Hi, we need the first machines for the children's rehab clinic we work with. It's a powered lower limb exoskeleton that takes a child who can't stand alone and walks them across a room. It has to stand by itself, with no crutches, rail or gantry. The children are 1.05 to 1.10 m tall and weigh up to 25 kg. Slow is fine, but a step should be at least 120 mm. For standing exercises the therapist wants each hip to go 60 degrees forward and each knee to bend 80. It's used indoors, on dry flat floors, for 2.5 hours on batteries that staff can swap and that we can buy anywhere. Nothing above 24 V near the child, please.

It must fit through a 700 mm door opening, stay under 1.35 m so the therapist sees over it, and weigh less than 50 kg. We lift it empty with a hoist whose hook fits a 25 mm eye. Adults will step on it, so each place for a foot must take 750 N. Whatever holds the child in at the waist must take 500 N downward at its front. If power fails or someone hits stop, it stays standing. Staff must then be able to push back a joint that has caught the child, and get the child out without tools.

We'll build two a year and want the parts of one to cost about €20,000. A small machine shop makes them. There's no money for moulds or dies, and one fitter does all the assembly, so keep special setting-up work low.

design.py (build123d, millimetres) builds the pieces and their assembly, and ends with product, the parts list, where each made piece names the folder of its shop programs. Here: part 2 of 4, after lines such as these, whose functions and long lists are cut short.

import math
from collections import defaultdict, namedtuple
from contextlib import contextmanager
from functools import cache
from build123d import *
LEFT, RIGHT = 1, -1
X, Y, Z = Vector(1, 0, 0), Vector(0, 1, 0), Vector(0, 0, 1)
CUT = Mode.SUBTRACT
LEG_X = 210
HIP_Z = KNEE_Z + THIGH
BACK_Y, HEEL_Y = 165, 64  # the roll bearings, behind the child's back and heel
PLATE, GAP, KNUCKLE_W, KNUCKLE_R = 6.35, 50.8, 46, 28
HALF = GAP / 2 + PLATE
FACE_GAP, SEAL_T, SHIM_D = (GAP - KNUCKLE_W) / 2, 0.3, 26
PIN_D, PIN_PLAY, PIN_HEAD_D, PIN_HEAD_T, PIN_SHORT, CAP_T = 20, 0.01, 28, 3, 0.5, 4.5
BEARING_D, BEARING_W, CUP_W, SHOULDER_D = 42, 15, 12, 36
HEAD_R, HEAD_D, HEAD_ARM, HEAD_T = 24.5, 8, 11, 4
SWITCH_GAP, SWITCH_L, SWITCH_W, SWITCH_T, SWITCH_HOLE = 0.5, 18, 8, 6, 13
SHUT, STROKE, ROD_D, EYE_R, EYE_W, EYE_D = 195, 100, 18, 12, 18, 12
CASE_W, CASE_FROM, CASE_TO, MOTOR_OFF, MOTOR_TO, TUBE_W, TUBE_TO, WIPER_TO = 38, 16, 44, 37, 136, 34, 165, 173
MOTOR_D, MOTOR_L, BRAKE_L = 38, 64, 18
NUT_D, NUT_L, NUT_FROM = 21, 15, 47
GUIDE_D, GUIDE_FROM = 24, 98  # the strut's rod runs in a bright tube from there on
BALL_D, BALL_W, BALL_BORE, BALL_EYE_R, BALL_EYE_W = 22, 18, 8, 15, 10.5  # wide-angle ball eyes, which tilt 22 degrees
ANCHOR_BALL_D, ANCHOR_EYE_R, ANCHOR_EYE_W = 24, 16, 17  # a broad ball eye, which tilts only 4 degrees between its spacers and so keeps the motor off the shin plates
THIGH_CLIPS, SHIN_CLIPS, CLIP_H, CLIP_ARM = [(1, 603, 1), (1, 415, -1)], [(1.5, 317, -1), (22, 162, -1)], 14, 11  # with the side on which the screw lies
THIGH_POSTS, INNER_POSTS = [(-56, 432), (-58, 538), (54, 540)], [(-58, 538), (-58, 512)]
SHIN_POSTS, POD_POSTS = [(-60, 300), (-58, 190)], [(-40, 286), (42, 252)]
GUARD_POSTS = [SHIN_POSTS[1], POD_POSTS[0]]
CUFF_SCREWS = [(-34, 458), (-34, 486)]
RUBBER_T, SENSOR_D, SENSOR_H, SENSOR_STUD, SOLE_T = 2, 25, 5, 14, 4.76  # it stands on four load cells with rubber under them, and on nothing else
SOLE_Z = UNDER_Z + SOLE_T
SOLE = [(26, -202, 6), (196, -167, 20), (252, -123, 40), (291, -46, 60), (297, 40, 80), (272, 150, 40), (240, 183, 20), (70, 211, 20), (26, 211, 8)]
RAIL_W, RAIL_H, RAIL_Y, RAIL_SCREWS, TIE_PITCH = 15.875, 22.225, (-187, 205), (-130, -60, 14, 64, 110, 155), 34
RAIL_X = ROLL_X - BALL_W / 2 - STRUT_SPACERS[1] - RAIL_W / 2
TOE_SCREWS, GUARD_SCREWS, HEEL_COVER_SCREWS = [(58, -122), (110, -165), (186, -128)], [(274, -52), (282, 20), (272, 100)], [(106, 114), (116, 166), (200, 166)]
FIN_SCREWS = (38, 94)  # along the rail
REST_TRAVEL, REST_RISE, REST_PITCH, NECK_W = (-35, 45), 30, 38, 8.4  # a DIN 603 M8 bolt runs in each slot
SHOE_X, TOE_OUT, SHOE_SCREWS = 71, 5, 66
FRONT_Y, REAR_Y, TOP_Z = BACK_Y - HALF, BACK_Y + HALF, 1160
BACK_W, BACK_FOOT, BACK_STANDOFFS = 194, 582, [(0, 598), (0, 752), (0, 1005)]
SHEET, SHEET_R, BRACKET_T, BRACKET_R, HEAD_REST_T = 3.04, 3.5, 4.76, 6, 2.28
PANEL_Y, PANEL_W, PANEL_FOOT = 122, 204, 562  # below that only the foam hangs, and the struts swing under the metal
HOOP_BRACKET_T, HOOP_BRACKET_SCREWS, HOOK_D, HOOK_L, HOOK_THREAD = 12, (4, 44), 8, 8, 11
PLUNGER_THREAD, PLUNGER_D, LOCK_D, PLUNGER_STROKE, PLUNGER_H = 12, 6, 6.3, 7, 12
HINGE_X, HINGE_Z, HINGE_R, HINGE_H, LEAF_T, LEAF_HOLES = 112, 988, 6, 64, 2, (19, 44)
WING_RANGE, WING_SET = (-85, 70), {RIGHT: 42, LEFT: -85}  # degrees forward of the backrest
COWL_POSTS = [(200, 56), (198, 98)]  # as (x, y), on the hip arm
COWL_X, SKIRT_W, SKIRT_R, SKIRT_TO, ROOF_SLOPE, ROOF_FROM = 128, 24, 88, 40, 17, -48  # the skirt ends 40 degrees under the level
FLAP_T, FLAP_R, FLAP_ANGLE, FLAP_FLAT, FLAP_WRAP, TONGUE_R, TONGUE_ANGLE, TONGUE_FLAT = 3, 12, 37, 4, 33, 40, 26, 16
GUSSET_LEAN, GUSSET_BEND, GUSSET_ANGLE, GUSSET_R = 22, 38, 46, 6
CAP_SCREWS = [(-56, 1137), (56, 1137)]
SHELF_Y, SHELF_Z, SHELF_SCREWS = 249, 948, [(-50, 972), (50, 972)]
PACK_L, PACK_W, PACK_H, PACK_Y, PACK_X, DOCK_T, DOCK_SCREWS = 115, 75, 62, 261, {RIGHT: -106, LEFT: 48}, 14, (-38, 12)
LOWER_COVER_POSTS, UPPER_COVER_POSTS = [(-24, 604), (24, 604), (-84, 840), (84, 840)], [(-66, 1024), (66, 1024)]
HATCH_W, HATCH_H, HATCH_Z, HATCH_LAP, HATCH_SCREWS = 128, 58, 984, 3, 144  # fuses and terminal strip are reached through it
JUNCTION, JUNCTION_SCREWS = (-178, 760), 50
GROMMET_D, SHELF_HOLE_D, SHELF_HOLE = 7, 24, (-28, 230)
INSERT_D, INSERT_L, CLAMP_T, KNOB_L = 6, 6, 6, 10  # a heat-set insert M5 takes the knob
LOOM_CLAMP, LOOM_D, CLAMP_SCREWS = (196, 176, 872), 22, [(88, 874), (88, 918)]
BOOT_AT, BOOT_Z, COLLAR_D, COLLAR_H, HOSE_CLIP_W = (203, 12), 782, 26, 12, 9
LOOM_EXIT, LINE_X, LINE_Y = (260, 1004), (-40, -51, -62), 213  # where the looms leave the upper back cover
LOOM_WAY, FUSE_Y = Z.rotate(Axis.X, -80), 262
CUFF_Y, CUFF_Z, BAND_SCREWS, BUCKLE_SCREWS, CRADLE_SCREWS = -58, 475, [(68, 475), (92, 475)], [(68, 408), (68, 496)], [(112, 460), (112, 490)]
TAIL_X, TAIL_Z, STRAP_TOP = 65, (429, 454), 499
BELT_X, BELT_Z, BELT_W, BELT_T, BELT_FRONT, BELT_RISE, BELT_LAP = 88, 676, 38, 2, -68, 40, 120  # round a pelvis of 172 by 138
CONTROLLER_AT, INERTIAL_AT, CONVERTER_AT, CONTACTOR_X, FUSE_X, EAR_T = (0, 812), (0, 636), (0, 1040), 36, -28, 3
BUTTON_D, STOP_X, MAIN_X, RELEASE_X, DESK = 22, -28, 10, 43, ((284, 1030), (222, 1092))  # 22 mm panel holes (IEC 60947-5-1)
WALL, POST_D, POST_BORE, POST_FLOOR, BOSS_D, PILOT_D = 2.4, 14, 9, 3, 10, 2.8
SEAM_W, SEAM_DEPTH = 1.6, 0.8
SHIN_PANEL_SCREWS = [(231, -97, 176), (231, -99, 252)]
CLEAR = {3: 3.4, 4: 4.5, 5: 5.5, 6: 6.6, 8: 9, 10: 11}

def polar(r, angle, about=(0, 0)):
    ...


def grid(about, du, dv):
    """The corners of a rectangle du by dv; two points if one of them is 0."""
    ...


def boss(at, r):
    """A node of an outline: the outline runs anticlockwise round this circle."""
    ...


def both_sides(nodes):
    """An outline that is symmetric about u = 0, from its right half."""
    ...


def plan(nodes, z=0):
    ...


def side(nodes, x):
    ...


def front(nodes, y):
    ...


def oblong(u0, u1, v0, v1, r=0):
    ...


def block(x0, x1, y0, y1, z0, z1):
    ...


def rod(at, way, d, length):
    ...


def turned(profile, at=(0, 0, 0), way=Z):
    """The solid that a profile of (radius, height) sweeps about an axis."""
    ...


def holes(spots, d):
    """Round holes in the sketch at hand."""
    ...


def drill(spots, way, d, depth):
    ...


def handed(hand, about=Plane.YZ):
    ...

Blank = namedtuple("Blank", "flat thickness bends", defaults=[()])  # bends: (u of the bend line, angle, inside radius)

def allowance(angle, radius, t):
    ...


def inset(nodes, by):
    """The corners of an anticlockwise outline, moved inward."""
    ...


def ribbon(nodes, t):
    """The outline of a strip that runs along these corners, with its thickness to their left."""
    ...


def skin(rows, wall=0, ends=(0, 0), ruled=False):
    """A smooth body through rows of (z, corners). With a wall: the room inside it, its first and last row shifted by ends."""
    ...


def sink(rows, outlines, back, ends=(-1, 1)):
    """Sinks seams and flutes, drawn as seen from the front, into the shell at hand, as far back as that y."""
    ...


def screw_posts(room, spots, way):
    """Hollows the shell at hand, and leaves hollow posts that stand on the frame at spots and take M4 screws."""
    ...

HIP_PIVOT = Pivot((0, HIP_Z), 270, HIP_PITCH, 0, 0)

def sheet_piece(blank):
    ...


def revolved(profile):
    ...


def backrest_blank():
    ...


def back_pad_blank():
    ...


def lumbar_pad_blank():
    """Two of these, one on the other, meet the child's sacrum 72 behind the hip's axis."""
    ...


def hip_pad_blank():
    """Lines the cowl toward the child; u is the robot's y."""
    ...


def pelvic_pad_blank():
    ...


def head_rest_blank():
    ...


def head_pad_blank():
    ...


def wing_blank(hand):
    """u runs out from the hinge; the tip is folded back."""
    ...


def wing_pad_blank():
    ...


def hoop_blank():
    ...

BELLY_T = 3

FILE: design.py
def belly_pad_blank():
    """Soft sheet rubber, which folds away over a raised thigh."""
    with BuildSketch() as flat:
        add(plan(both_sides([(38, -96, 6), (68, -48, 20), (89, -12, 6), (89, 9, 3)])))
        holes([(x, z) for z, row in ((-18, (-44, -14, 14, 44)), (-38, (-52, -28, 0, 28, 52)), (-58, (-38, -14, 14, 38)), (-78, (-22, 0, 22))) for x in row], 3.5)
    return Blank(flat.sketch, BELLY_T)


def cuff_bracket_blank(hand):
    """u runs forward along the thigh plate from its screws, then inward in front of the child's thigh."""
    start = CUFF_SCREWS[0][0] - CUFF_Y - BRACKET_R
    end = start + allowance(90, BRACKET_R, BRACKET_T)
    inward = lambda x: end + LEG_X - HALF - BRACKET_T - BRACKET_R - x
    with BuildSketch() as flat:
        add(plan([(-12, 446, 5), (inward(146), 446, 8), (inward(120), 398, 6), (inward(60), 398, 6), (inward(60), 504, 6), (-12, 504, 5)]))
        add(plan(oblong(inward(114), inward(78), 410, 450, 4)), mode=CUT)
        add(plan(oblong(inward(TAIL_X + 6), inward(TAIL_X), TAIL_Z[0] - 3, TAIL_Z[1] + 3, 2)), mode=CUT)  # the strap's tail goes through here and through the buckle
        holes([(0, z) for _, z in CUFF_SCREWS], CLEAR[6])
        holes([(inward(x), z) for x, z in BAND_SCREWS + BUCKLE_SCREWS], 4)
        holes([(inward(x), z) for x, z in CRADLE_SCREWS], CLEAR[4])
    return Blank(flat.sketch, BRACKET_T, [((start + end) / 2, 90 * hand, BRACKET_R)])


def make_backrest():
    return sheet_piece(backrest_blank())


def make_back_pad():
    return sheet_piece(back_pad_blank())


def make_lumbar_pad():
    return sheet_piece(lumbar_pad_blank())


def make_hip_pad():
    return sheet_piece(hip_pad_blank())


def make_pelvic_pad():
    return sheet_piece(pelvic_pad_blank())


def make_head_rest():
    return sheet_piece(head_rest_blank())


def make_head_pad():
    return sheet_piece(head_pad_blank())


def make_wing(hand):
    return sheet_piece(wing_blank(hand))


def make_wing_pad():
    return sheet_piece(wing_pad_blank())


def make_waist_hoop():
    return sheet_piece(hoop_blank())


def make_belly_pad():
    return sheet_piece(belly_pad_blank())


def make_cuff_bracket(hand):
    return sheet_piece(cuff_bracket_blank(hand))


BAND_T, BAND_R, BAND_ARC, BAND_X, CRADLE_H, CRADLE_X, STRAP_T = 6, 46, 53, 50, 48, 104, 1.5
BAND_Y = CUFF_Y + STRAP_T


def make_cuff_band():
    """Clamps the strap's end to the bracket, and curves round the front of the child's thigh; it ends 26 from its fellow. It is symmetric about its middle height."""
    centre = (BAND_X, BAND_Y + BAND_R)
    with BuildPart() as band:
        with BuildSketch(Plane.XY.offset(-13)):
            add(plan(oblong(BAND_X, CRADLE_X - 3, BAND_Y, BAND_Y + BAND_T)))
            SlotArc(Edge.make_three_point_arc(*(polar(BAND_R - BAND_T / 2, 270 - BAND_ARC * k / 2, centre) for k in range(3))), BAND_T)
        extrude(amount=26)
        for x0, x1 in ((22, 35), (40, 54)):
            extrude(front(oblong(x0, x1, -4, 4, 3), CUFF_Y), 40, mode=CUT)
        drill([(x, BAND_Y, z - CUFF_Z) for x, z in BAND_SCREWS], Y, CLEAR[4], BAND_T)
    return band.part


BUCKLE_T = 4


def make_cuff_buckle():
    reach = (BUCKLE_SCREWS[1][1] - BUCKLE_SCREWS[0][1]) / 2
    with BuildPart() as buckle:
        with BuildSketch():
            SlotCenterToCenter(2 * reach, 20)
            SlotOverall(2 * reach - 14, 11, mode=CUT)
            holes(grid((0, 0), 2 * reach, 0), CLEAR[4])
        extrude(amount=BUCKLE_T)
        fillet(buckle.faces().sort_by(Axis.Z)[-1].outer_wire().edges(), 1.5)
    return buckle.part


def make_thigh_cradle():
    """Lies against the outer side of the child's thigh."""
    with BuildPart() as cradle:
        extrude(plan([(CRADLE_X, CUFF_Y), (120, CUFF_Y), (120, CUFF_Y + 14, 4), (108, CUFF_Y + 22, 10), (108, CUFF_Y + 68, 2), (CRADLE_X, CUFF_Y + 68, 1)], -CRADLE_H / 2), CRADLE_H)
        drill([(x, CUFF_Y, z - CUFF_Z) for x, z in CRADLE_SCREWS], Y, PILOT_D, 12)
    return cradle.part


# ---------------------------------------------------------------- shells

OUTER_X, INNER_X = LEG_X + HALF, LEG_X - HALF


def on_plate(spots, x):
    return [(x, y, z) for y, z in spots]


def thigh_rows(inner=146, proud=0):
    """Rows of: z, y of the front, x of the crease, x and y of the side's front edge, y of the rear."""
    rows = [(330, -103, 246, 293, -42, 108), (400, -106, 243, 292, -46, 111), (480, -108, 236, 283, -52, 114), (560, -106, 229, 272, -57, 114), (615, -104, 226, 265, -59, 112), (639, -98, 224, 260, -58, 108)]
    return [(z, [(inner, y + 3 - proud, 12), (crease, y - proud, 14), (x + proud, edge, 18), (x + 2, 48, 40), (242, rear, 30), (inner, rear, 12)]) for z, y, crease, x, edge, rear in rows]


THIGH_WINDOW = [(150, 436, 2), (178, 436, 20), (212, 460, 20), (226, 487, 4), (198, 490, 30), (150, 468, 2)]
BLACK_PANEL = [(90, 516), (176, 519, 4), (186, 506, 4), (226, 546, 60), (244, 586, 60), (242, 629, 3), (172, 623, 20), (90, 634)]


THIGH_SEAM = [(-130, 494), (-104, 498), (-44, 522), (130, 522)]
THIGH_LINES = [(130, 626, 0), (206, 626, 5), (214, 613, 5), (310, 613, 0)], [(130, 427, 0), (186, 427, 10), (244, 407, 10), (310, 424, 0)]


@cache
def thigh_shell(hand):
    rows = thigh_rows()
    with BuildPart() as shell:
        add(skin(rows))
        sink(rows, [ribbon(line, SEAM_W) for line in THIGH_LINES] + [oblong(184, 204, 506, 618, 6)] * (hand == RIGHT), 30)
        screw_posts(skin(rows, WALL, (-1, 1)), on_plate(THIGH_POSTS, OUTER_X), X)
        add(block(130, 170, -91, 103, 300, 660), mode=CUT)  # open toward the child
        extrude(side([(-130, 399), (-92, 399, 8), (-68, 344, 14), (30, 338, 24), (58, 376, 30), (60, 478, 14), (130, 478), (130, 300), (-130, 300)], 130), 190, mode=CUT)  # room for the shin
        extrude(side([(-50, 645), (-4, 626, 30), (60, 596, 40), (100, 560, 20), (130, 560), (130, 645)], 130), 190, mode=CUT)  # room for the hip arm
        extrude(front([(130, 440), (150, 440), *THIGH_WINDOW[1:5], (150, 468), (130, 468)] if hand == RIGHT else [(170, 442, 4), (190, 436, 20), (228, 455, 10), (232, 480, 4), (172, 470, 4)], -130), 70, mode=CUT)
        if hand == RIGHT:
            extrude(front(oblong(130, 162, 498, 534, 6), -130), 60, mode=CUT)
            drill([(184, -130, 416)], Y, 5, 40)
        else:
            extrude(front([(130, 390), (191, 390), (189, 426, 6), (164, 430, 6), (156, 458, 10), (162, 482, 4), (180, 492, 8), (186, 506), BLACK_PANEL[3], (240, 580, 20), (222, 596, 10), (130, 596)], -130), 66, mode=CUT)
        handed(hand)
    return shell.part


def make_upper_thigh_shell(hand):
    with BuildPart() as shell:
        add(thigh_shell(hand))
        extrude(side([*THIGH_SEAM, (130, 300), (-130, 300)], -320), 640, mode=CUT)
    return shell.part


def make_lower_thigh_shell(hand):
    with BuildPart() as shell:
        add(thigh_shell(hand))
        extrude(side([*THIGH_SEAM, (130, 660), (-130, 660)], -320), 640, mode=CUT)
    return shell.part


def make_black_thigh_panel():
    """Stands over the opening in the left thigh shell, and turns in toward the child."""
    rows = [(z, [(inner, nodes[0][1] + 3, 22), *nodes[1:5], (inner, nodes[5][1], 12)]) for (z, nodes), inner in zip(thigh_rows(proud=4), (140, 136, 126, 112, 106, 104))]
    with BuildPart() as panel:
        add([skin(rows), Solid.extrude(front(oblong(124, 138, 578, 622, 5), -109), Y * 10)])  # with the raised tab
        screw_posts(skin(rows, WALL, (-1, 1)), on_plate(INNER_POSTS, INNER_X), -X)
        drill([(131, -120, z) for z in (588, 610)], Y, 4, 30)
        for z in (570, 579, 588):  # vents
            extrude(front(oblong(206, 222, z, z + 3, 1.2), -130), 40, mode=CUT)
        face = Solid.extrude(front([(90, 505), (140, 505, 6), *BLACK_PANEL[1:]], -130), Y * 82)
        add(face.fuse(*[rod(at, -X, POST_D, 60) for at in on_plate(INNER_POSTS, INNER_X)]), mode=Mode.INTERSECT)
        add(block(200, 300, -76, 0, 400, 700), mode=CUT)
    return panel.part


def make_inner_thigh_cover():
    """The narrow red cover beside the right thigh shell, with the tab under it."""
    rows = [(z, [(x, y + 4, 14), (143, y, 9), (143, -20, 6), (x, -20, 6)]) for z, x, y in ((426, 94, -108), (484, 94, -110), (530, 98, -108), (604, 99, -106), (622, 100, -102), (634, 103, -96))]
    with BuildPart() as cover:
        add(skin(rows))
        add(skin(rows, WALL, (-1, -WALL)), mode=CUT)
        add(block(126, 150, -94, 0, 400, 650), mode=CUT)
        add(block(80, 150, -90, 0, 400, 506), mode=CUT)
        add(block(80, 150, -48, 0, 400, 650), mode=CUT)
        extrude(front(oblong(80, 134, 486, 526, 4), -130), 44, mode=CUT)
        extrude(side(oblong(-68, -49, 506, 548, 4), 99), 3)
        add([rod(at, -X, POST_D, INNER_X - 99) for at in on_plate(INNER_POSTS, INNER_X)])
        drill(on_plate(INNER_POSTS, INNER_X), -X, CLEAR[4], POST_FLOOR)
        drill(on_plate(INNER_POSTS, INNER_X - POST_FLOOR), -X, POST_BORE, 100)
        handed(RIGHT)
    return cover.part


def shin_rows(proud=0):
    rows = [(62, 180, 246, -92), (110, 178, 247, -92), (200, 173, 250, -94), (280, 170, 252, -96), (330, 170, 252, -97)]
    return [(z, [(inner, y, 14), (crease, y - proud, 22), (262 + proud, -62, 14), (262 + proud, 30, 6), (inner - 2, 30, 6)]) for z, inner, crease, y in rows]


def knee_rows():
    rows = [(282, 14, -100), (298, 26, -109), (325, 35, -117), (356, 39, -122), (378, 37, -119), (390, 29, -108)]
    return [(z, [(216 - w, y, 0.62 * w), (216 + w, y, 0.62 * w), (216 + w + 4, -50, 4), (216 - w - 4, -50, 4)]) for z, w, y in rows]


def fin_rows():
    return [(z, [(x, -92, 3), (190, y, 4), (190, -70, 3), (x, -82, 3)]) for z, x, y in ((66, 138, -104), (100, 147, -102), (150, 160, -99), (192, 166, -92))]


def make_shin_shell(hand):
    """The front of the shin, with the knee bulge, the fin at the ankle and two bosses for the panel."""
    rows = shin_rows()
    bosses = [rod(Vector(at) + Y * 2, Y, 7, 10) for at in SHIN_PANEL_SCREWS]
    with BuildPart() as shell:
        add(skin(fin_rows()))
        sink(fin_rows(), [ribbon(line, SEAM_W) for line in ([(182, 76, 0), (170, 108, 20), (150, 126, 0)], [(174, 60, 0), (160, 84, 20), (138, 96, 0)])], -94)
        add([skin(rows), skin(knee_rows())])
        screw_posts(skin(rows, WALL, (-1, 1)).fuse(skin(knee_rows(), WALL, (WALL, -WALL))).cut(*bosses), on_plate(SHIN_POSTS, OUTER_X), X)
        drill(SHIN_PANEL_SCREWS, Y, 2.3, 12)
        extrude(front(oblong(214, 234, 100, 103, 1.2), -130), 44, mode=CUT)  # vent
        extrude(plan([(150, -79), (190, -79), (236, -60), (236, -50), (280, -50), (280, 50), (150, 50)], 50), 300, mode=CUT)
        extrude(side([(-88, 400), (-84, 362, 20), (-70, 316, 10), (-40, 312), (-40, 400)], 150), 130, mode=CUT)
        extrude(front([(184, 50), (184, 64), (192, 80, 8), (234, 87, 8), (246, 112, 8), (270, 132), (270, 50)], -130), 100, mode=CUT)
        if hand == RIGHT:
            add(block(KNEE_BAR_X, 182, -106, -92, 338, 384))  # the seat of the knee bar
        handed(hand)
    return shell.part


def make_shin_panel(hand):
    """The raised plate round the shin's outer front edge."""
    with BuildPart() as panel:
        add(skin(shin_rows(3)))
        extrude(front([(222, 166, 4), (242, 154, 4), (280, 176), (280, 284), (252, 278, 6), (222, 258, 6)], -130), 76, mode=Mode.INTERSECT)
        add([rod(at, Y, 9, 5) for at in SHIN_PANEL_SCREWS])
        add(skin(shin_rows()), mode=CUT)
        drill(SHIN_PANEL_SCREWS, Y, 3.2, 6)
        handed(hand)
    return panel.part


KNEE_BAR_X = 174


def make_knee_bar():
    """Reaches in front of the child's right knee."""
    rows = [(z, [(x, -104, 8), (190, y, 4), (190, -92, 2), (x, -90, 3)]) for z, x, y in ((330, 97, -108), (370, 93, -113), (410, 94, -108))]
    with BuildPart() as bar:
        add(skin(rows))
        sink(rows, [[(104, 359, 2), (168, 341, 2), (168, 384, 2), (104, 394, 2)]], -102)
        extrude(front([(80, 360), (KNEE_BAR_X, 334), (KNEE_BAR_X, 388), (80, 404)], -130), 60, mode=Mode.INTERSECT)
        handed(RIGHT)
    return bar.part


def make_shin_pod(hand):
    """Covers the driver board on the outer side, and wraps round the calf."""
    rows = [(z, [(200, -48, 4), (x - 6, -48, 14), (x, -10, 60), (x - 4, 44, 24), (246, rear, 20), (200, rear, 4)]) for z, x, rear in ((136, 279, 56), (180, 288, 60), (240, 298, 63), (300, 298, 63))]
    with BuildPart() as pod:
        add(skin(rows))
        screw_posts(skin(rows, WALL, (-1, 1)), on_plate(POD_POSTS, OUTER_X), X)
        add(block(190, 264, -60, -40, 100, 320).cut(rod((OUTER_X, *POD_POSTS[0]), X, POST_D, 30)), mode=CUT)
        add(block(190, 208, -60, 70, 100, 320), mode=CUT)
        extrude(front([(190, 120), (262, 120), (256, 214, 10), (190, 214)], 20), 60, mode=CUT)
        add(block(190, 256, 50, 70, 284, 320), mode=CUT)
        handed(hand)
    return pod.part


def make_shin_guard(hand):
    """The black panel between the child's calf and the shin frame."""
    rows = [(z, [(166, -77, 0.6), (168, -74, 0.6), (x + 14, -40, 30), (x + 3, 8, 0.6), (x, 7, 0.6), (x + 11, -41, 32)]) for z, x in ((166, 162), (210, 153), (255, 132), (300, 112))]
    with BuildPart() as guard:
        add(skin(rows))
        spots = on_plate(GUARD_POSTS, INNER_X)
        add([rod(at, -X, POST_D, length) for at, length in zip(spots, (13, 50))])
        drill(spots, -X, CLEAR[4], POST_FLOOR)
        drill([Vector(at) - X * POST_FLOOR for at in spots], -X, POST_BORE, 100)
        handed(hand)
    return guard.part


def foot_bosses(room, spots, height, lugs=()):
    """Hollows the cover at hand, and leaves bosses on the sole plate for tapping screws from below."""
    add(room.cut(*[rod((*at, SOLE_Z), Z, BOSS_D, height) for at in spots], *lugs), mode=CUT)
    drill([(*at, SOLE_Z) for at in spots], Z, PILOT_D, 11)


def make_toe_cover(hand):
    rows = [(z, [(21 + edge / 3, -207 + edge, 8), (198 - edge / 5, -171 + edge, 20), (256 - edge * 0.6, -126 + edge * 0.7, 24), (279 - edge, -80 + edge / 2, 4), (21 + edge / 3, -60, 4)]) for z, edge in ((3, 0), (18, 0), (30, 6), (39, 18), (45, 34))]
    bump = [(z, [(202 + edge / 2, -164 + edge, 10), (255 - edge * 0.7, -124 + edge * 0.4, 14), (266 - edge, -84, 4), (202 + edge / 2, -84, 4)]) for z, edge in ((20, 0), (40, 1), (57, 7), (67, 20))]
    with BuildPart() as cover:
        add(skin(rows))
        sink(rows, [oblong(198, 198 + SEAM_W, 0, 50)], -60, (-1, -SEAM_DEPTH))
        add(skin(bump))
        foot_bosses(skin(rows, WALL + 0.6, (-1, -WALL)).fuse(skin(bump, WALL + 0.6, (-1, -WALL))), TOE_SCREWS, 60)
        extrude(plan([(0, -103), (116, -103, 20), (140, -112, 20), (196, -112, 6), (204, -106, 6), (250, -106, 20), (262, -103, 20), (300, -103), (300, 0), (0, 0)]), 80, mode=CUT)  # clear of the shin's fin as the ankle rolls
        handed(hand)
    return cover.part


def make_ankle_guard(hand):
    rows = [(z, inset(SOLE, -4.5 - flare)) for z, flare in ((3, 0), (50, 5), (125, 13))]
    with BuildPart() as guard:
        add(skin(rows))
        foot_bosses(skin(rows, 4, (-1, 1)), GUARD_SCREWS, 14, [block(x, 320, y - BOSS_D / 2, y + BOSS_D / 2, SOLE_Z, SOLE_Z + 14) for x, y in GUARD_SCREWS])
        extrude(side([(-102, 0), (136, 0), (136, 34, 10), (44, 46, 30), (8, 68, 20), (-6, 124, 2), (-44, 78, 40), (-80, 58, 30), (-102, 62, 4)], 240), 100, mode=Mode.INTERSECT)
        handed(hand)
    return guard.part


def make_heel_cover(hand):
    """Stands close behind the rear cheek, over the stop pin, its switches and the loop of the foot's loom."""
    y = HEEL_Y + HALF + 1
    rows = [(z, [(88, ahead, 3), (250, ahead, 4), (wide, 142, 8), (236, rear, 10), (104, rear, 8)]) for z, ahead, wide, rear in ((SOLE_Z, y + 5, 266, 180), (72, y, 261, 175), (128, y, 251, 165))]
    rows.append((154, [(138, 130, 3), (238, 130, 4), (242, 142, 8), (230, 156, 10), (142, 156, 8)]))
    with BuildPart() as cover:
        add(skin(rows, ruled=True))
        lugs = [block(70, u, v - 2, v + 2, SOLE_Z, SOLE_Z + 14) if u < 150 else block(u - 2, u + 2, v, 190, SOLE_Z, SOLE_Z + 14) for u, v in HEEL_COVER_SCREWS]
        foot_bosses(skin(rows, WALL + 0.4, (-1, -WALL), ruled=True), HEEL_COVER_SCREWS, 14, lugs)
        add(block(140, 300, 0, 126, 0, 200), mode=CUT)  # room for the roll housing's arm
        extrude(front([(80, 77), (122, 77, 3), (122, 123, 3), (91.5, 123, 3), (91.5, 84), (80, 84)], y - 1), 12, mode=CUT)  # the cheek closes this window
        add(block(90, 110, 148, 153, 0, SOLE_Z + 5), mode=CUT)  # for a load cell's lead
        handed(hand)
    return cover.part


def make_heel_fin(hand):
    """The small wedge on the rail, beside the cheeks."""
    foot = SOLE_Z + RAIL_H
    rows = [(z, oblong(25, x, y0, y1, 2)) for z, x, y0, y1 in ((foot, 44, 28, 104), (70, 31, 70, 86))]
    spots = [(RAIL_X, y, foot) for y in FIN_SCREWS]
    with BuildPart() as fin:
        add(skin(rows, ruled=True))
        screw_posts(skin(rows, WALL, (-1, -WALL), ruled=True), spots, Z)
        handed(hand)
    return fin.part


COWL_ROWS = [(z, [(COWL_X, y + 14, 8), (150, y, 8), (crease, y, 10), (x, edge, 12), (tip, 14, 10), (tip - 1, 44, 10), (rear, 114, 10), (COWL_X, 114, 8)])
             for z, y, crease, x, edge, tip, rear in ((628, -93, 226, 271, -46, 277, 258), (706, -66, 206, 228, -46, 234, 203))]
COWL_ROWS.append((766, [(COWL_X, 72, 4), (142, 62, 4), (154, 62, 4), (160, 70, 4), (162, 80, 4), (161.5, 90, 4), (156, 114, 4), (COWL_X, 114, 4)]))
FLAP_BEND = Vector(-FLAP_FLAT, SKIRT_R - FLAP_T - FLAP_R).rotate(Axis.Z, -FLAP_ANGLE)  # the centre of the flap's first bend: ahead of the hip's axis along the roof, and over it
ROOF = Plane((0, 0, HIP_Z), -Y.rotate(Axis.X, ROOF_SLOPE), Z.rotate(Axis.X, ROOF_SLOPE)).offset(FLAP_BEND.Y + FLAP_R)
FLANK_CORNERS = [Vector(*COWL_ROWS[row][1][k][:2], COWL_ROWS[row][0]) for row, k in ((0, 3), (0, 4), (1, 3))]
FLANK = Plane(FLANK_CORNERS[0], FLANK_CORNERS[0] - FLANK_CORNERS[1], (FLANK_CORNERS[1] - FLANK_CORNERS[0]).cross(FLANK_CORNERS[2] - FLANK_CORNERS[0]))
GUSSET = Plane(FLANK.location * Pos(-20, -60) * Rot(0, 0, GUSSET_LEAN))


def over_roof(by):
    return ROOF * block(-200, 200, 0, 300, by, 100)


def cowl_body(wall=0):
    """The cowl with its skirt, or the room inside them."""
    ahead = block(0, 300, -200, ROOF_FROM, 500, 800)
    skirt = turned([(0, wall), (SKIRT_R - wall, wall, 8 - wall), (SKIRT_R - wall, SKIRT_W), (0, SKIRT_W)], (COWL_X, 0, HIP_Z), X).cut(block(0, 300, 20, 200, 500, 800))
    return skin(COWL_ROWS, wall, ruled=True).cut(ahead).fuse(skirt).cut(over_roof(-wall))


def make_hip_cowl(hand):
    """Rolls with the hip arm. The thigh shell swings up round its skirt with 4 to spare, and stops 20 short of its outer wall."""
    with BuildPart() as cowl:
        add(cowl_body())
        screw_posts(cowl_body(WALL + 0.6), [(x, y, HIP_Z + KNUCKLE_R) for x, y in COWL_POSTS], Z)
        extrude(side([polar(SKIRT_R + 1, 180 + SKIRT_TO, HIP_PIVOT.centre), (6, 631, 20), (60, 633, 20), (125, 654), (125, 540), (-100, 540)], 100), 200, mode=CUT)
        extrude(side([(-100, 600), (2, 600), (2, 640, 20), (-24, 699, 8), (-100, 699)], COWL_X + SKIRT_W), 150, mode=CUT)  # for the hip actuator, behind the flap
        extrude(front(oblong(176, 222, 600, HIP_Z + KNUCKLE_R + 2, 2), 106), 18, mode=CUT)  # for the hip arm
        if hand == LEFT:
            extrude(plan(oblong(196, 262, 4, 26, 6), 658), 100, mode=CUT)  # for the loom and its plug, under the boot
        handed(hand)
    return cowl.part


def cowl_flap_blank(hand):
    """u runs forward down the cowl's roof, where it is glued, and then round the hip's axis into the thigh shell; v is the robot's x."""
    inner, end, bends, ends = COWL_X + SKIRT_W + 0.5, 0, [], []
    for before, angle, radius in ((FLAP_BEND.X, FLAP_ANGLE, FLAP_R), (FLAP_FLAT, FLAP_WRAP, SKIRT_R - FLAP_T), (TONGUE_FLAT, TONGUE_ANGLE, TONGUE_R)):
        run = allowance(angle, radius, FLAP_T)
        ends.append(end := end + before + run)
        bends.append((end - run / 2, -angle * hand, radius))
    with BuildSketch() as flat:
        add(plan([(-118, 145, 3), (20, inner, 20), (end + TONGUE_FLAT, inner, 5), (end + TONGUE_FLAT, 175, 5), (ends[1] + 13, 175, 3), (ends[1] + 6, 228, 4), (30, 225, 30), (-118, 164, 4)]))
    return Blank(flat.sketch, FLAP_T, bends)


def cowl_gusset_blank(hand):
    """Closes the cowl beside the flap with a soft edge. It is glued to the flank; u runs forward, and v down."""
    with BuildSketch() as flat:
        add(plan([(-20, 28, 3), (-22, -20, 3), (8, -33, 3), (47, -31, 3), (68, -14, 20), (77, -1, 2), (52, 12, 6), (26, 9, 6)]))
    return Blank(flat.sketch, FLAP_T, [(GUSSET_BEND, -GUSSET_ANGLE * hand, GUSSET_R)])


def make_cowl_gusset(hand):
    return sheet_piece(cowl_gusset_blank(hand))


def make_cowl_flap(hand):
    return sheet_piece(cowl_flap_blank(hand))


def make_top_cap():
    rows = [(z, [(-x, y, 9), (x, y, 9), (x, 208 - edge, 9), (-x, 208 - edge, 9)]) for z, x, y, edge in ((1094, 80, 127, 0), (1130, 78, 127, 0), (1156, 75, 127.5, 0), (1167, 70, 131, 4))]
    with BuildPart() as cap:
        add(skin(rows))
        screw_posts(skin(rows, WALL, (-1, -WALL)), [(x, FRONT_Y, z) for x, z in CAP_SCREWS], -Y)
        add(block(-54, 54, 120, 140, 1090, 1126), mode=CUT)
        for way in (-1, 1):
            loft([plan(oblong(*sorted((way * 21, way * 62)), 160, 202, 4), 1165), plan(oblong(*sorted((way * 27, way * 56)), 176, 200, 3), 1178), plan(oblong(*sorted((way * 46, way * 54)), 188, 198, 2), 1188)], ruled=True)
        drill([(0, BACK_Y, 1150)], Z, 32, 30)
    return cap.part


def make_lower_back_cover(hand):
    """The two halves close on the rear plate over controller, driver and the hip roll's stops; their flanks show beside the backrest."""
    rows = [(z, [(-x, y, 5), (x, y, 5), (x, edge, 12), (80, rear, 12), (-80, rear, 12), (-x, edge, 12)])
            for z, x, y, edge, rear in ((BACK_FOOT + 2, 92, 170, 210, 224), (668, 98, 170, 222, 244), (772, 100, 170, 226, 254), (822, 148, 146, 226, 254), (862, 114, 146, 226, 250))]
    with BuildPart() as cover:
        add(skin(rows, ruled=True))
        screw_posts(skin(rows, WALL + 0.4, (WALL, -WALL), ruled=True), [(x, REAR_Y, z) for x, z in LOWER_COVER_POSTS], Y)
        extrude(front(both_sides([(140, 570), (126, 776), (98, 870)]), 100), REAR_Y - 100, mode=CUT)
        add(block(-76, 76, 190, 212, 850, 870), mode=CUT)  # for the cables
        add(block(-160, 0.3, 100, 300, 570, 870), mode=CUT)
        handed(hand)
    return cover.part


def desk(x):
    """The place of a button on the sloping face of the upper back cover."""
    (y0, z0), (y1, z1) = DESK
    return Plane((x, (y0 + y1) / 2, (z0 + z1) / 2), X, (0, z1 - z0, y0 - y1))


DESK_T = 3 * math.sqrt(0.5)


HATCH_SPOTS = [Vector(x, DESK[0][0], z) for x, z in grid((0, HATCH_Z), HATCH_SCREWS, 0)]


def hatch_outline(wider, higher):
    return front(oblong(-HATCH_W / 2 - wider, HATCH_W / 2 + wider, HATCH_Z - HATCH_H / 2 - higher, HATCH_Z + HATCH_H / 2 + higher, 6 + higher), DESK[0][0])

def make_upper_back_cover():
    """It stays on once the lines are drawn through it."""
    rows = [(z, oblong(-x, x, 170, y, 10)) for x, (y, z) in zip((98, 90, 78), ((DESK[0][0], SHELF_Z + 0.5), *DESK))]
    with BuildPart() as cover:
        add(skin(rows, ruled=True))
        room = skin(rows, 3, ruled=True).cut(block(-99, 99, 150, 300, DESK[1][1] - WALL, 1100), *[rod(at, -Y, 12, INSERT_L + 2) for at in HATCH_SPOTS])
        screw_posts(room, [(x, REAR_Y, z) for x, z in UPPER_COVER_POSTS], Y)
        add(block(-120, 120, 150, REAR_Y, 900, 1100), mode=CUT)
        extrude(hatch_outline(0, 0), -4, mode=CUT)
        drill(HATCH_SPOTS, -Y, INSERT_D, INSERT_L + 2)
        for x in (STOP_X, MAIN_X, RELEASE_X):
            drill([desk(x).origin + desk(x).z_dir], -desk(x).z_dir, BUTTON_D + 0.4, 6)
        drill([(x, LINE_Y, DESK[1][1] - 8) for x in LINE_X], Z, GROMMET_D, 10)
        drill([(80, *LOOM_EXIT)], X, LOOM_D + 4, 30)
    return cover.part


def make_fuse_hatch():
    """Nothing is wired to it; its rim drops into the cover's opening."""
    with BuildPart() as hatch:
        extrude(hatch_outline(-0.4, -0.4), -2)
        extrude(hatch_outline(-0.4 - WALL, -0.4 - WALL), -2, mode=CUT)
        extrude(hatch_outline((HATCH_SCREWS - HATCH_W) / 2 + 7, HATCH_LAP), WALL)
        drill(HATCH_SPOTS, Y, CLEAR[5], WALL)
    return hatch.part


def make_loom_clamp():
    x, y, z = LOOM_CLAMP
    with BuildPart() as clamp:
        extrude(front([boss(CLAMP_SCREWS[1], 7), boss(CLAMP_SCREWS[0], 7), (128, 876, 20), (160, 862, 10), (x - 14, z - 11), (x - 14, z + 11), (156, 898, 8), (138, 890, 10), (110, 898, 20)], REAR_Y), CLAMP_T)
        extrude(front([(100, 876, 3), (128, 878, 20), (160, 865, 8), (x - 14, z - 9), (x - 14, z + 9), (156, 894, 6), (138, 887, 10), (100, 894, 3)], REAR_Y), -14)
        add([block(x - 26, x - 12, y - 8, REAR_Y, z - 7, z + 7), rod(Vector(LOOM_CLAMP) - LOOM_WAY * 12, LOOM_WAY, LOOM_D + 14, 24)])
        drill([Vector(LOOM_CLAMP) - LOOM_WAY * 30], LOOM_WAY, LOOM_D + 2, 60)
        drill([(x, y, z)], X, INSERT_D, LOOM_D)
        drill([(u, REAR_Y, v) for u, v in CLAMP_SCREWS], Y, CLEAR[4], CLAMP_T)
    return clamp.part


def make_loom_boot():
    """The black neck on the left cowl. A hose clip draws its slit collar shut on the loom, so that no pull reaches the leg's plugs."""
    (x, y), r = BOOT_AT, COLLAR_D / 2 + 2
    rows = [(z, oblong(x0, x1, y0, y1, corner)) for z, x0, x1, y0, y1, corner in ((648, 180, 263, -2, 62, 12), (690, 174, 258, -12, 56, 16), (742, 180, 228, -12, 38, 17), (BOOT_Z, x - r, x + r, y - r, y + r, r - 1))]
    with BuildPart() as boot:
        add([skin(rows), rod((x, y, BOOT_Z), Z, COLLAR_D, COLLAR_H)])
        add(skin(rows, WALL, (-1, -WALL)), mode=CUT)
        add(turned([(0, -4), (LOOM_D / 2, -4), (LOOM_D / 2, COLLAR_H - 2), (LOOM_D / 2 + 0.8, COLLAR_H), (0, COLLAR_H)], (x, y, BOOT_Z)), mode=CUT)
        for dx, dy in ((r, 1), (1, r)):
            add(block(x - dx, x + dx, y - dy, y + dy, BOOT_Z + 1, BOOT_Z + COLLAR_H), mode=CUT)
        add(cowl_body(), mode=CUT)
        add([ROOF * block(-100, 100, 150, 212, -1, FLAP_T), GUSSET * block(-23, 30, -50, 29, -12, FLAP_T)], mode=CUT)  # it reaches over flap and gusset
    return boot.part


# ---------------------------------------------------------------- bought parts


def make_screw(standard, d, length):
    """ISO 4762 cap, ISO 7380 button or ISO 10642 countersunk screw."""
    r, tip = d / 2, min(0.12 * d, 0.6)
    button, cap = {3: 5.7, 4: 7.6, 5: 9.5, 6: 10.5, 8: 14}.get(d, 0) / 2, {6: 10, 8: 13, 10: 16}.get(d, 0) / 2
    head = {"ISO4762": [(r, 0), (cap, 0), (cap, 0.9 * d), (cap - 0.09 * d, d)],
            "ISO7380": [(r, 0), (button, 0), (button, 0.08 * d), (0.9 * button, 0.22 * d), (0.4 * button, 0.55 * d)],
            "ISO10642": [(r, -0.62 * d), (1.12 * d, 0)]}[standard]
    top = head[-1][1]
    with BuildPart() as screw:
        revolve(front([(0, -length), (r - tip, -length), (r, tip - length), *head, (0, top)], 0), Axis.Z)
        with BuildSketch(Plane.XY.offset(top)):
            RegularPolygon((0.4 if standard == "ISO4762" else 0.3) * d, 6, major_radius=False)
        extrude(amount=-0.35 * d, mode=CUT)
    return screw.part


def make_tapping_screw(d, length):
    r, head, height = d / 2, 0.95 * d, 0.78 * d
    return revolved([(0, -length), (0.1 * d, -length), (r, 0.8 * d - length), (r, 0), (head, 0), (head, 0.6 * height), (0.62 * d, height), (0, height)])


def make_nut(d, flats, height, collar=0):
    with BuildPart() as nut:
        with BuildSketch():
            RegularPolygon(flats / 2, 6, major_radius=False)
        extrude(amount=height)
        if collar:
            add(turned([(0, 0), (0.47 * flats, 0), (0.4 * flats, collar), (0, collar)], (0, 0, height)))
        drill([(0, 0, 0)], Z, d, height + collar)
    return nut.part


def make_dowel(d, length):
    r, c = d / 2, d / 10
    return revolved([(0, 0), (r - c, 0), (r, c), (r, length - c), (r - c, length), (0, length)])


def make_bearing_cup():
    return revolved([(19.2, BEARING_W - CUP_W), (BEARING_D / 2, BEARING_W - CUP_W), (BEARING_D / 2, BEARING_W - 0.6), (BEARING_D / 2 - 0.6, BEARING_W), (16.2, BEARING_W)])


def make_bearing_cone():
    """With its rollers and cage."""
    return revolved([(PIN_D / 2, 0), (15, 0), (15, 1.5), (19.16, 1.5), (19.16, BEARING_W - CUP_W), (16.41, BEARING_W - 1), (13.5, BEARING_W - 1), (13.5, BEARING_W), (PIN_D / 2, BEARING_W)])


def make_bearing_seal():
    """A sheet-steel ring: it is clamped on the cone's face, and its lip runs on the cup's."""
    lip = BEARING_W - CUP_W
    return revolved([(10.1, -SEAL_T), (19.4, -SEAL_T), (20.5, 0.8), (20.5, lip - 0.05), (20.2, lip - 0.05), (20.2, 0.9), (19.3, 0), (10.1, 0)])


def actuator_body(tube_to=TUBE_TO):
    """Gear case, tube with the ball screw, and motor with brake and encoder, along z from the base eye."""
    case = oblong(-CASE_W / 2, CASE_W / 2, -CASE_W / 2, MOTOR_OFF + CASE_W / 2, 14)
    extrude(plan(case, CASE_FROM), 9)
    extrude(plan(inset(case, 0.6), CASE_FROM + 9), 1)
    extrude(plan(case, CASE_FROM + 10), CASE_TO - CASE_FROM - 10)
    extrude(plan(oblong(-TUBE_W / 2, TUBE_W / 2, -TUBE_W / 2, TUBE_W / 2, 9), CASE_TO), tube_to - CASE_TO)
    add(turned([(0, 0), (15, 0), (15, 5), (13, WIPER_TO - TUBE_TO), (0, WIPER_TO - TUBE_TO)], (0, 0, tube_to)))
    r, brake, end = MOTOR_D / 2 - 0.1, MOTOR_L + BRAKE_L, MOTOR_TO - CASE_TO
    add(turned([(0, 0), (r, 0), (r, MOTOR_L), (r - 1, MOTOR_L), (r - 1, MOTOR_L + 2), (r, MOTOR_L + 2), (r, brake), (r - 2, brake), (r - 2, end - 2), (r - 4, end), (0, end)], (0, MOTOR_OFF, CASE_TO)))
    drill([(0, 0, NUT_FROM)], Z, NUT_D + 0.1, NUT_L + STROKE)
    drill([(0, 0, NUT_FROM)], Z, ROD_D + 0.1, WIPER_TO)


def push_rod(neck):
    """The rod with its ball nut, along -z from its eye."""
    end, r = NUT_FROM - SHUT, ROD_D / 2
    revolve(front([(0, end), (NUT_D / 2, end), (NUT_D / 2, end + NUT_L), (r, end + NUT_L), (r, -neck - 1), (r - 1, -neck), (0, -neck)], 0), Axis.Z)


def ball_seat(d=BALL_D):
    add(Solid.make_sphere(d / 2 + 0.03), mode=CUT)


def make_actuator_case():
    with BuildPart() as case:
        actuator_body()
        extrude(side([boss((0, 0), EYE_R), (EYE_R, CASE_FROM), (-EYE_R, CASE_FROM)], -EYE_W / 2), EYE_W)
        drill([(-EYE_W / 2, 0, 0)], X, EYE_D + 0.04, EYE_W)
    return case.part


def make_actuator_rod():
    with BuildPart() as piece:
        push_rod(EYE_R + 3)
        extrude(side([boss((0, 0), EYE_R), (-6, -EYE_R - 3), (6, -EYE_R - 3)], -EYE_W / 2), EYE_W)
        drill([(-EYE_W / 2, 0, 0)], X, EYE_D + 0.04, EYE_W)
    return piece.part


def make_ankle_actuator_case():
    with BuildPart() as case:
        actuator_body()
        extrude(side([boss((0, 0), ANCHOR_EYE_R), (EYE_R, CASE_FROM + 1), (-EYE_R, CASE_FROM + 1)], -ANCHOR_EYE_W / 2), ANCHOR_EYE_W)
        ball_seat(ANCHOR_BALL_D)
    return case.part


def make_strut_case():
    with BuildPart() as case:
        actuator_body(GUIDE_FROM - WIPER_TO + TUBE_TO)
        extrude(front([boss((0, 0), BALL_EYE_R), (10, CASE_FROM), (-10, CASE_FROM)], -BALL_EYE_W / 2), BALL_EYE_W)
        ball_seat()
    return case.part


def make_strut_guide():
    shoulder = NUT_FROM + NUT_L + STROKE
    return revolved([(NUT_D / 2 + 0.05, GUIDE_FROM), (GUIDE_D / 2, GUIDE_FROM), (GUIDE_D / 2, shoulder + 4), (10.5, WIPER_TO), (ROD_D / 2 + 0.05, WIPER_TO), (ROD_D / 2 + 0.05, shoulder), (NUT_D / 2 + 0.05, shoulder)])


def make_strut_rod():
    with BuildPart() as piece:
        push_rod(20)
        extrude(side([boss((0, 0), BALL_EYE_R), (-6, -20), (6, -20)], -BALL_EYE_W / 2), BALL_EYE_W)
        ball_seat()
    return piece.part


def make_eye_ball(d, bore):
    with BuildPart() as ball:
        Sphere(d / 2)
        Box(d, d, BALL_W, mode=Mode.INTERSECT)
        Hole(bore / 2)
    return ball.part


def make_read_head():
    with BuildPart() as head:
        extrude(plan([boss((0, 0), 5.5), boss((HEAD_ARM, 0), 3.5)]), HEAD_T)
        add(rod((0, 0, 0), -Z, HEAD_D, PLATE))
        drill([(HEAD_ARM, 0, 0)], Z, 3.2, HEAD_T)
    return head.part


def make_limit_switch():
    with BuildPart() as switch:
        extrude(plan(oblong(0, SWITCH_L, -SWITCH_W / 2, SWITCH_W / 2, 1)), SWITCH_T)
        drill([(SWITCH_HOLE, 0, 0)], Z, 3.2, SWITCH_T)
    return switch.part


def make_sole_sensor():
    """Its hollow stud goes through the sole plate into rail or rib, and takes the lead up through them; the rubber is glued under its foot."""
    r, tip = SENSOR_D / 2, SENSOR_H + SENSOR_STUD
    return revolved([(0, 0), (r, 0), (r, 1.2), (6, 1.2), (6, 1.6), (r, 1.6), (r, SENSOR_H), (3, SENSOR_H), (3, tip - 0.6), (2.4, tip), (0, tip)])


def make_hook_screw():
    """ISO 7379 8 x 8; its origin lies at the shoulder."""
    r = HOOK_D / 2
    with BuildPart() as screw:
        revolve(front([(0, -HOOK_THREAD), (2.4, -HOOK_THREAD), (3, 0.6 - HOOK_THREAD), (3, 0), (r, 0), (r, HOOK_L), (6.5, HOOK_L), (6.5, HOOK_L + 5), (6, HOOK_L + 5.5), (0, HOOK_L + 5.5)], 0), Axis.Z)
        with BuildSketch(Plane.XY.offset(HOOK_L + 5.5)):
            RegularPolygon(2, 6, major_radius=False)
        extrude(amount=-3.3, mode=CUT)
    return screw.part


def make_plunger_body():
    """It is screwed into the hoop's arm up to its hexagon, which stands on z = 0."""
    with BuildPart() as body:
        with BuildSketch():
            RegularPolygon(7, 6, major_radius=False)
        extrude(amount=5)
        add(rod((0, 0, -6), Z, PLUNGER_THREAD, 6 + PLUNGER_H))
        drill([(0, 0, -6)], Z, PLUNGER_D + 0.05, 6 + PLUNGER_STROKE)
        drill([(0, 0, 0)], Z, 4.05, PLUNGER_H)
    return body.part


def make_plunger_pin():
    """With its knob, which the spring inside draws down on the body."""
    r, tip = PLUNGER_D / 2, -6 - PLUNGER_STROKE
    return revolved([(0, tip), (r - 0.5, tip), (r, tip + 0.5), (r, 0), (2, 0), (2, PLUNGER_H), (6, PLUNGER_H), (6, PLUNGER_H + 3), (10.5, PLUNGER_H + 6), (10.5, PLUNGER_H + 9), (7, PLUNGER_H + 11), (0, PLUNGER_H + 11)])


def make_unit(length, width, height, pitch):
    """A boxed electrical unit with two ears."""
    with BuildPart() as unit:
        extrude(plan(oblong(-length / 2, length / 2, -width / 2, width / 2, 4)), height)
        chamfer(unit.faces().sort_by(Axis.Z)[-1].edges(), 1.5)
        extrude(plan(oblong(-pitch / 2 - 5, pitch / 2 + 5, -7, 7, 4)), EAR_T)
        drill([(*at, 0) for at in grid((0, 0), pitch, 0)], Z, CLEAR[4], EAR_T)
    return unit.part


def make_junction_box():
    with BuildPart() as box:
        extrude(plan(oblong(-26, 26, -55, 55, 5)), 26)
        extrude(plan(oblong(-25, 25, -54, 54, 4), 26), 1)
        extrude(plan(oblong(-26, 26, -55, 55, 5), 27), 8)
        drill([(*at, 0) for at in grid((0, 0), 0, JUNCTION_SCREWS)], Z, 4, 8)
    return box.part


def make_stop_button():
    return revolved([(0, -42), (10.5, -42), (10.5, -14), (BUTTON_D / 2, -14), (BUTTON_D / 2, 0), (14.5, 0), (14.5, 9), (9, 9), (9, 15), (20, 15), (20, 22), (14, 27), (0, 28)])


def make_main_switch():
    return revolved([(0, -30), (10.5, -30), (10.5, -14), (BUTTON_D / 2, -14), (BUTTON_D / 2, 0), (13, 0), (13, 1.5), (11, 3), (0, 3)])


def make_brake_release():
    """Its knob is turned to a joint, and then held down within the guard ring."""
    with BuildPart() as switch:
        revolve(front([(0, -42), (10.5, -42), (10.5, -14), (BUTTON_D / 2, -14), (BUTTON_D / 2, 0), (14.5, 0), (14.5, 12), (12.5, 12), (12.5, 5), (0, 5)], 0), Axis.Z)
        extrude(plan(oblong(-3, 3, -11, 11, 2), 5), 11)
    return switch.part


def make_hose_clip():
    """DIN 3017, with its worm toward +x."""
    r = COLLAR_D / 2
    with BuildPart() as clip:
        add([rod((0, 0, 0), Z, COLLAR_D + 1.4, HOSE_CLIP_W), block(r - 2, r + 4, -7, 7, 0, HOSE_CLIP_W), rod((r + 4.5, -13, HOSE_CLIP_W / 2), Y, 8, 22)])
        drill([(0, 0, 0)], Z, COLLAR_D, HOSE_CLIP_W)
    return clip.part


def make_battery_dock():
    """Hangs under z = 0; the pack slides in from +x."""
    with BuildPart() as dock:
        extrude(plan(oblong(-56, 26, -34, 34, 4), -DOCK_T), DOCK_T)
        extrude(side(both_sides([(22, -DOCK_T), (22, -11), (27, -11), (27, -7)]), -50), 80, mode=CUT)
        add(block(14, 20, -10, 10, -7, -5), mode=CUT)  # the catch for the pack's latch
        add(block(-54, 24, -32, 32, -2, 0).cut(*[rod((u, 0, 0), -Z, BOSS_D, 2) for u in DOCK_SCREWS]), mode=CUT)
        drill([(u, 0, 0) for u in DOCK_SCREWS], -Z, 4, 6)
    return dock.part


def make_battery_top():
    with BuildPart() as top:
        loft([plan(oblong(-PACK_L / 2, PACK_L / 2, -PACK_W / 2, PACK_W / 2, 8), -DOCK_T - 22), plan(oblong(-PACK_L / 2, PACK_L / 2 - 1, -PACK_W / 2, PACK_W / 2, 8), -DOCK_T - 10),
              plan(oblong(-PACK_L / 2 + 2, PACK_L / 2 - 12, -PACK_W / 2 + 3, PACK_W / 2 - 3, 8), -DOCK_T - 0.1)], ruled=True)
        extrude(side(both_sides([(21.8, -DOCK_T - 0.1), (21.8, -11), (26.8, -11), (26.8, -7.1)]), -50), 88)
        extrude(front([(16, -7.1), (19.9, -7.1), (19.9, -6.4)], -9), 18)
    return top.part


def make_battery_base():
    with BuildPart() as base:
        extrude(plan(oblong(-PACK_L / 2, PACK_L / 2, -PACK_W / 2, PACK_W / 2, 8), -DOCK_T - PACK_H), PACK_H - 22)
        fillet(base.faces().sort_by(Axis.Z)[0].edges(), 6)
    return base.part


def make_lifting_eye():
    """DIN 580 M10."""
    with BuildPart() as eye:
        revolve(front([(0, -17), (4.4, -17), (5, -16.4), (5, 0), (12.5, 0), (12.5, 4), (7, 9), (0, 9)], 0), Axis.Z)
        add(Solid.make_torus(17.5, 4.5, Plane.XZ.shift_origin((0, 0, 23))))
    return eye.part


def make_grommet(hole):
    r, bore = hole / 2 + 0.1, hole / 2 - 1
    return revolved([(bore, -4.5), (r - 0.4, -4.5), (r, -3.5), (r, 0), (bore + 2.5, 0), (bore + 2.5, 1.5), (bore, 1.5)])


def make_cable_clip():
    """Holds a leg loom along y; its screw lies at +x."""
    with BuildPart() as clip:
        extrude(front([(-2.5, 0), (CLIP_ARM + 4, 0), (CLIP_ARM + 4, EAR_T), (2.5, EAR_T, 1), (2.5, CLIP_H), (-2.5, CLIP_H)], -4), 8)
        add(rod((0, -4, CLIP_H), Y, LEG_LOOM + 3, 8))
        drill([(0, -4, CLIP_H)], Y, LEG_LOOM, 8)
        drill([(CLIP_ARM, 0, 0)], Z, CLEAR[4], EAR_T)
    return clip.part


def make_cup_square_bolt():
    """DIN 603 M8 x 25."""
    with BuildPart() as bolt:
        revolve(front([(0, -25), (3.4, -25), (4, -24.4), (4, 0), (10, 0), (10, 1), (6, 4.4, 14), (0, 4.4)], 0), Axis.Z)
        add(block(-NECK_W / 2, NECK_W / 2, -NECK_W / 2, NECK_W / 2, -4.5, 0))
    return bolt.part


def make_insert():
    return revolved([(2.5, -INSERT_L), (INSERT_D / 2, -INSERT_L), (INSERT_D / 2, 0), (2.5, 0)])


def make_star_knob():
    with BuildPart() as knob:
        with BuildSketch(Plane.XY.offset(3)):
            Circle(12)
            with PolarLocations(14, 5):
                Circle(4.5, mode=CUT)
        extrude(amount=10)
        add([rod((0, 0, 0), Z, 11, 3), rod((0, 0, 0), -Z, 5, KNOB_L)])
    return knob.part


HINGE_LUG = 20  # degrees


def hinge_leaf(way):
    add(block(*sorted((way * (HINGE_R + 0.4), way * 26)), -HINGE_R, LEAF_T - HINGE_R, -HINGE_H / 2, HINGE_H / 2))
    drill([(way * u, -HINGE_R, z) for u, z in grid((LEAF_HOLES[0], 0), 0, LEAF_HOLES[1])], Y, CLEAR[3], LEAF_T)


def hinge_barrel(way, z0, z1):
    add([rod((0, 0, z0), Z, 2 * HINGE_R, z1 - z0), block(*sorted((0, way * 8)), -HINGE_R, LEAF_T - HINGE_R, z0, z1)])


def sector(first, last, r, height):
    return Solid.revolve(front(oblong(0, r, -height / 2, height / 2), 0), last - first, Axis.Z).rotate(Axis.Z, first)


def make_hinge_fixed():
    with BuildPart() as hinge:
        hinge_leaf(-1)
        hinge_barrel(-1, -HINGE_H / 2, -12)
        hinge_barrel(-1, 12, HINGE_H / 2)
        add([rod((0, 0, -12), Z, 4, 24), sector(0, HINGE_LUG, 3.5, 10)])
    return hinge.part


def make_hinge_moving():
    with BuildPart() as hinge:
        hinge_leaf(1)
        hinge_barrel(1, -11.9, 11.9)
        add([rod((0, 0, -12), Z, 4.02, 24), sector(WING_RANGE[0], WING_RANGE[1] + HINGE_LUG, 3.9, 10.4)], mode=CUT)
    return hinge.part


SHOE_SOLE_T = 16


def make_shoe_sole():
    with BuildPart() as sole:
        extrude(plan(both_sides([(36, -113, 30), (39, -48, 100), (30, 65, 26)])), SHOE_SOLE_T)
        fillet(sole.faces().sort_by(Axis.Z)[0].edges(), 3)
        drill([(*at, 0) for at in grid((0, 0), 0, SHOE_SCREWS)], Z, 5, 13)
    return sole.part


def make_shoe_upper():
    rows = [(-110, 14, 7), (-102, 25, 17), (-86, 33, 24), (-66, 36, 28), (-46, 36, 35), (-24, 34, 47), (-2, 33, 57), (16, 32, 52), (34, 30, 42), (52, 26, 42), (62, 15, 42)]  # y, half width, height
    with BuildPart() as upper:
        crown = lambda half, height: [(u, SHOE_SOLE_T + height, 0.85 * min(half, height)) for u in (half, -half)]
        loft([front([(-half, SHOE_SOLE_T), (half, SHOE_SOLE_T), *crown(half, height)], y) for y, half, height in rows], ruled=True)
        for y, z in ((-56, 48), (-43, 53), (-30, 60), (-17, 67)):  # laces
            extrude(front([(-28, z - 14), (28, z - 14), (19, z + 3.5, 14), (-19, z + 3.5, 14)], y - 3), 6)
        extrude(plan(oblong(-23, 23, 8, 56, 16), SHOE_SOLE_T + 4), 90, mode=CUT)
        extrude(side([(-14, 60), (-4, 58), (8, 86, 3), (0, 89, 3)], -25), 50)  # the tongue
    return upper.part


def make_thigh_strap(hand):
    """Its end lies clamped under the band. It goes round a thigh of 100; its narrow tail passes through bracket and buckle, and is folded back onto 105 of hook and loop."""
    inner, rear, narrow, ahead, rear_r, front_r = 6, CUFF_Y + 110, CUFF_Y + 46, CUFF_Y - BRACKET_T - BUCKLE_T, 48, 44
    folded = lambda t: plan([boss((inner + rear_r, rear - rear_r), rear_r + t), boss((inner + front_r, CUFF_Y + front_r), front_r + t), boss((57, ahead + 4), 4 + t), (CRADLE_X, ahead - t)])
    with BuildPart() as strap:
        extrude(plan(ribbon([(60, CUFF_Y, 0), (CRADLE_X, CUFF_Y, 2), (CRADLE_X, rear, rear_r), (inner, rear, rear_r), (inner, narrow, 0)], STRAP_T), TAIL_Z[0]), STRAP_TOP - TAIL_Z[0])
        add(block(50, CRADLE_X - 8, CUFF_Y, CUFF_Y + STRAP_T, TAIL_Z[0], TAIL_Z[1] + 4), mode=CUT)
        with BuildSketch(Plane.XY.offset(TAIL_Z[0])):
            add(folded(STRAP_T))
            add(folded(0), mode=CUT)
            add(plan([(0, ahead - 4), (60, ahead - 4), (60, rear - rear_r - 6), (0, rear + 6)]), mode=Mode.INTERSECT)
            add(plan(ribbon([(inner, narrow, 0), (inner, CUFF_Y, front_r), (TAIL_X + 0.2, CUFF_Y, 0.6), (TAIL_X + 0.2, ahead, 0.6), (59, ahead, 0)], STRAP_T)))
        extrude(amount=TAIL_Z[1] - TAIL_Z[0])
        drill([(x, CUFF_Y, z) for x, z in BAND_SCREWS], Y, CLEAR[4], STRAP_T)
        handed(hand)
    return strap.part


def make_pelvic_belt():
    """Runs behind the backrest and through its slots, and draws the child's pelvis onto the lumbar pad; its ends close one on the other."""
    back, r = PANEL_Y + SHEET + BELT_T, 56
    loop = lambda t: plan(both_sides([(BELT_X + t, BELT_FRONT - t, r + t), (BELT_X + t, back + t, BELT_T + 0.5 + t)]))
    with BuildPart() as belt:
        with BuildSketch(Plane.XY.offset(BELT_Z - BELT_W)):
            add(loop(BELT_T))
            add(plan(oblong(-BELT_LAP / 2, BELT_LAP / 2, BELT_FRONT - 10, 0)), mode=Mode.INTERSECT)
            add(loop(0))
            add(loop(-BELT_T), mode=CUT)
        extrude(amount=2 * BELT_W + BELT_RISE)
        extrude(side(ribbon([(BELT_FRONT - 20, BELT_Z - BELT_W / 2 + BELT_RISE, 0), (PANEL_Y - 10, BELT_Z - BELT_W / 2, 60), (back + 10, BELT_Z - BELT_W / 2, 0)], BELT_W), -100), 200, mode=Mode.INTERSECT)
    return belt.part


# ---------------------------------------------------------------- where each copy goes, and in which order

SIDES = {LEFT: "left", RIGHT: "right"}
PLACES, BODIES, JOINS, STEPS, NAMED = defaultdict(list), defaultdict(list, pelvis=[]), [], [[]], {}
# Every screw into metal is set with medium thread lock, but for those of the junction box, which is ABS.
SCREWS = {"Frame screw": ("ISO7380", 6, 16), "Bracket screw": ("ISO7380", 6, 25), "Short frame screw": ("ISO7380", 6, 12), "Tie screw": ("ISO7380", 8, 30),
          "Arm screw": ("ISO4762", 8, 30), "Strut bolt": ("ISO4762", 8, 40), "Pin screw": ("ISO10642", 6, 16),
          "Hatch screw": ("ISO7380", 5, 8), "Shell screw": ("ISO7380", 4, 10), "Trim screw": ("ISO7380", 4, 8), "Sensor screw": ("ISO7380", 3, 10), "Board screw": ("ISO7380", 3, 12),
          "Box screw": ("ISO7380", 4, 12), "Hinge screw": ("ISO7380", 3, 5), "Backrest screw": ("ISO7380", 5, 20), "Shoe screw": ("ISO7380", 5, 16)}


def frame(origin, z=Z, x=None):
    return Plane(origin, x_dir=x, z_dir=z).location


def upright(origin, u, toward, thickness):
    """The place of a flat piece whose v is the height, and whose thickness lies from origin that way."""
    normal = u.cross(Z)
    return frame(Vector(origin) + toward * thickness * (normal.dot(toward) < 0), normal, u)


def copy(piece, place, body):
    PLACES[piece].append(place)
    BODIES[body].append(name := f"{piece}-{len(PLACES[piece])}")
    return name


def step(copies, way, travel):
    STEPS[-1].append({"put": copies, "from": list(way), "travel": travel})
    return copies


def put(piece, place, body, way, travel=60):
    return step([copy(piece, place, body)], way, travel)[0]


def put_all(piece, spots, body, way, travel=30):
    return step([copy(piece, frame(at, way), body) for at in spots], way, travel)


def screw_in(piece, spots, body, way):
    """way: where the heads point."""
    return put_all(piece, spots, body, way, SCREWS.get(piece, [13])[-1] + 6)


@contextmanager
def aside(name):
    STEPS.append([])
    yield
    steps = STEPS.pop()
    STEPS[-1].append({"group": name, "steps": steps})
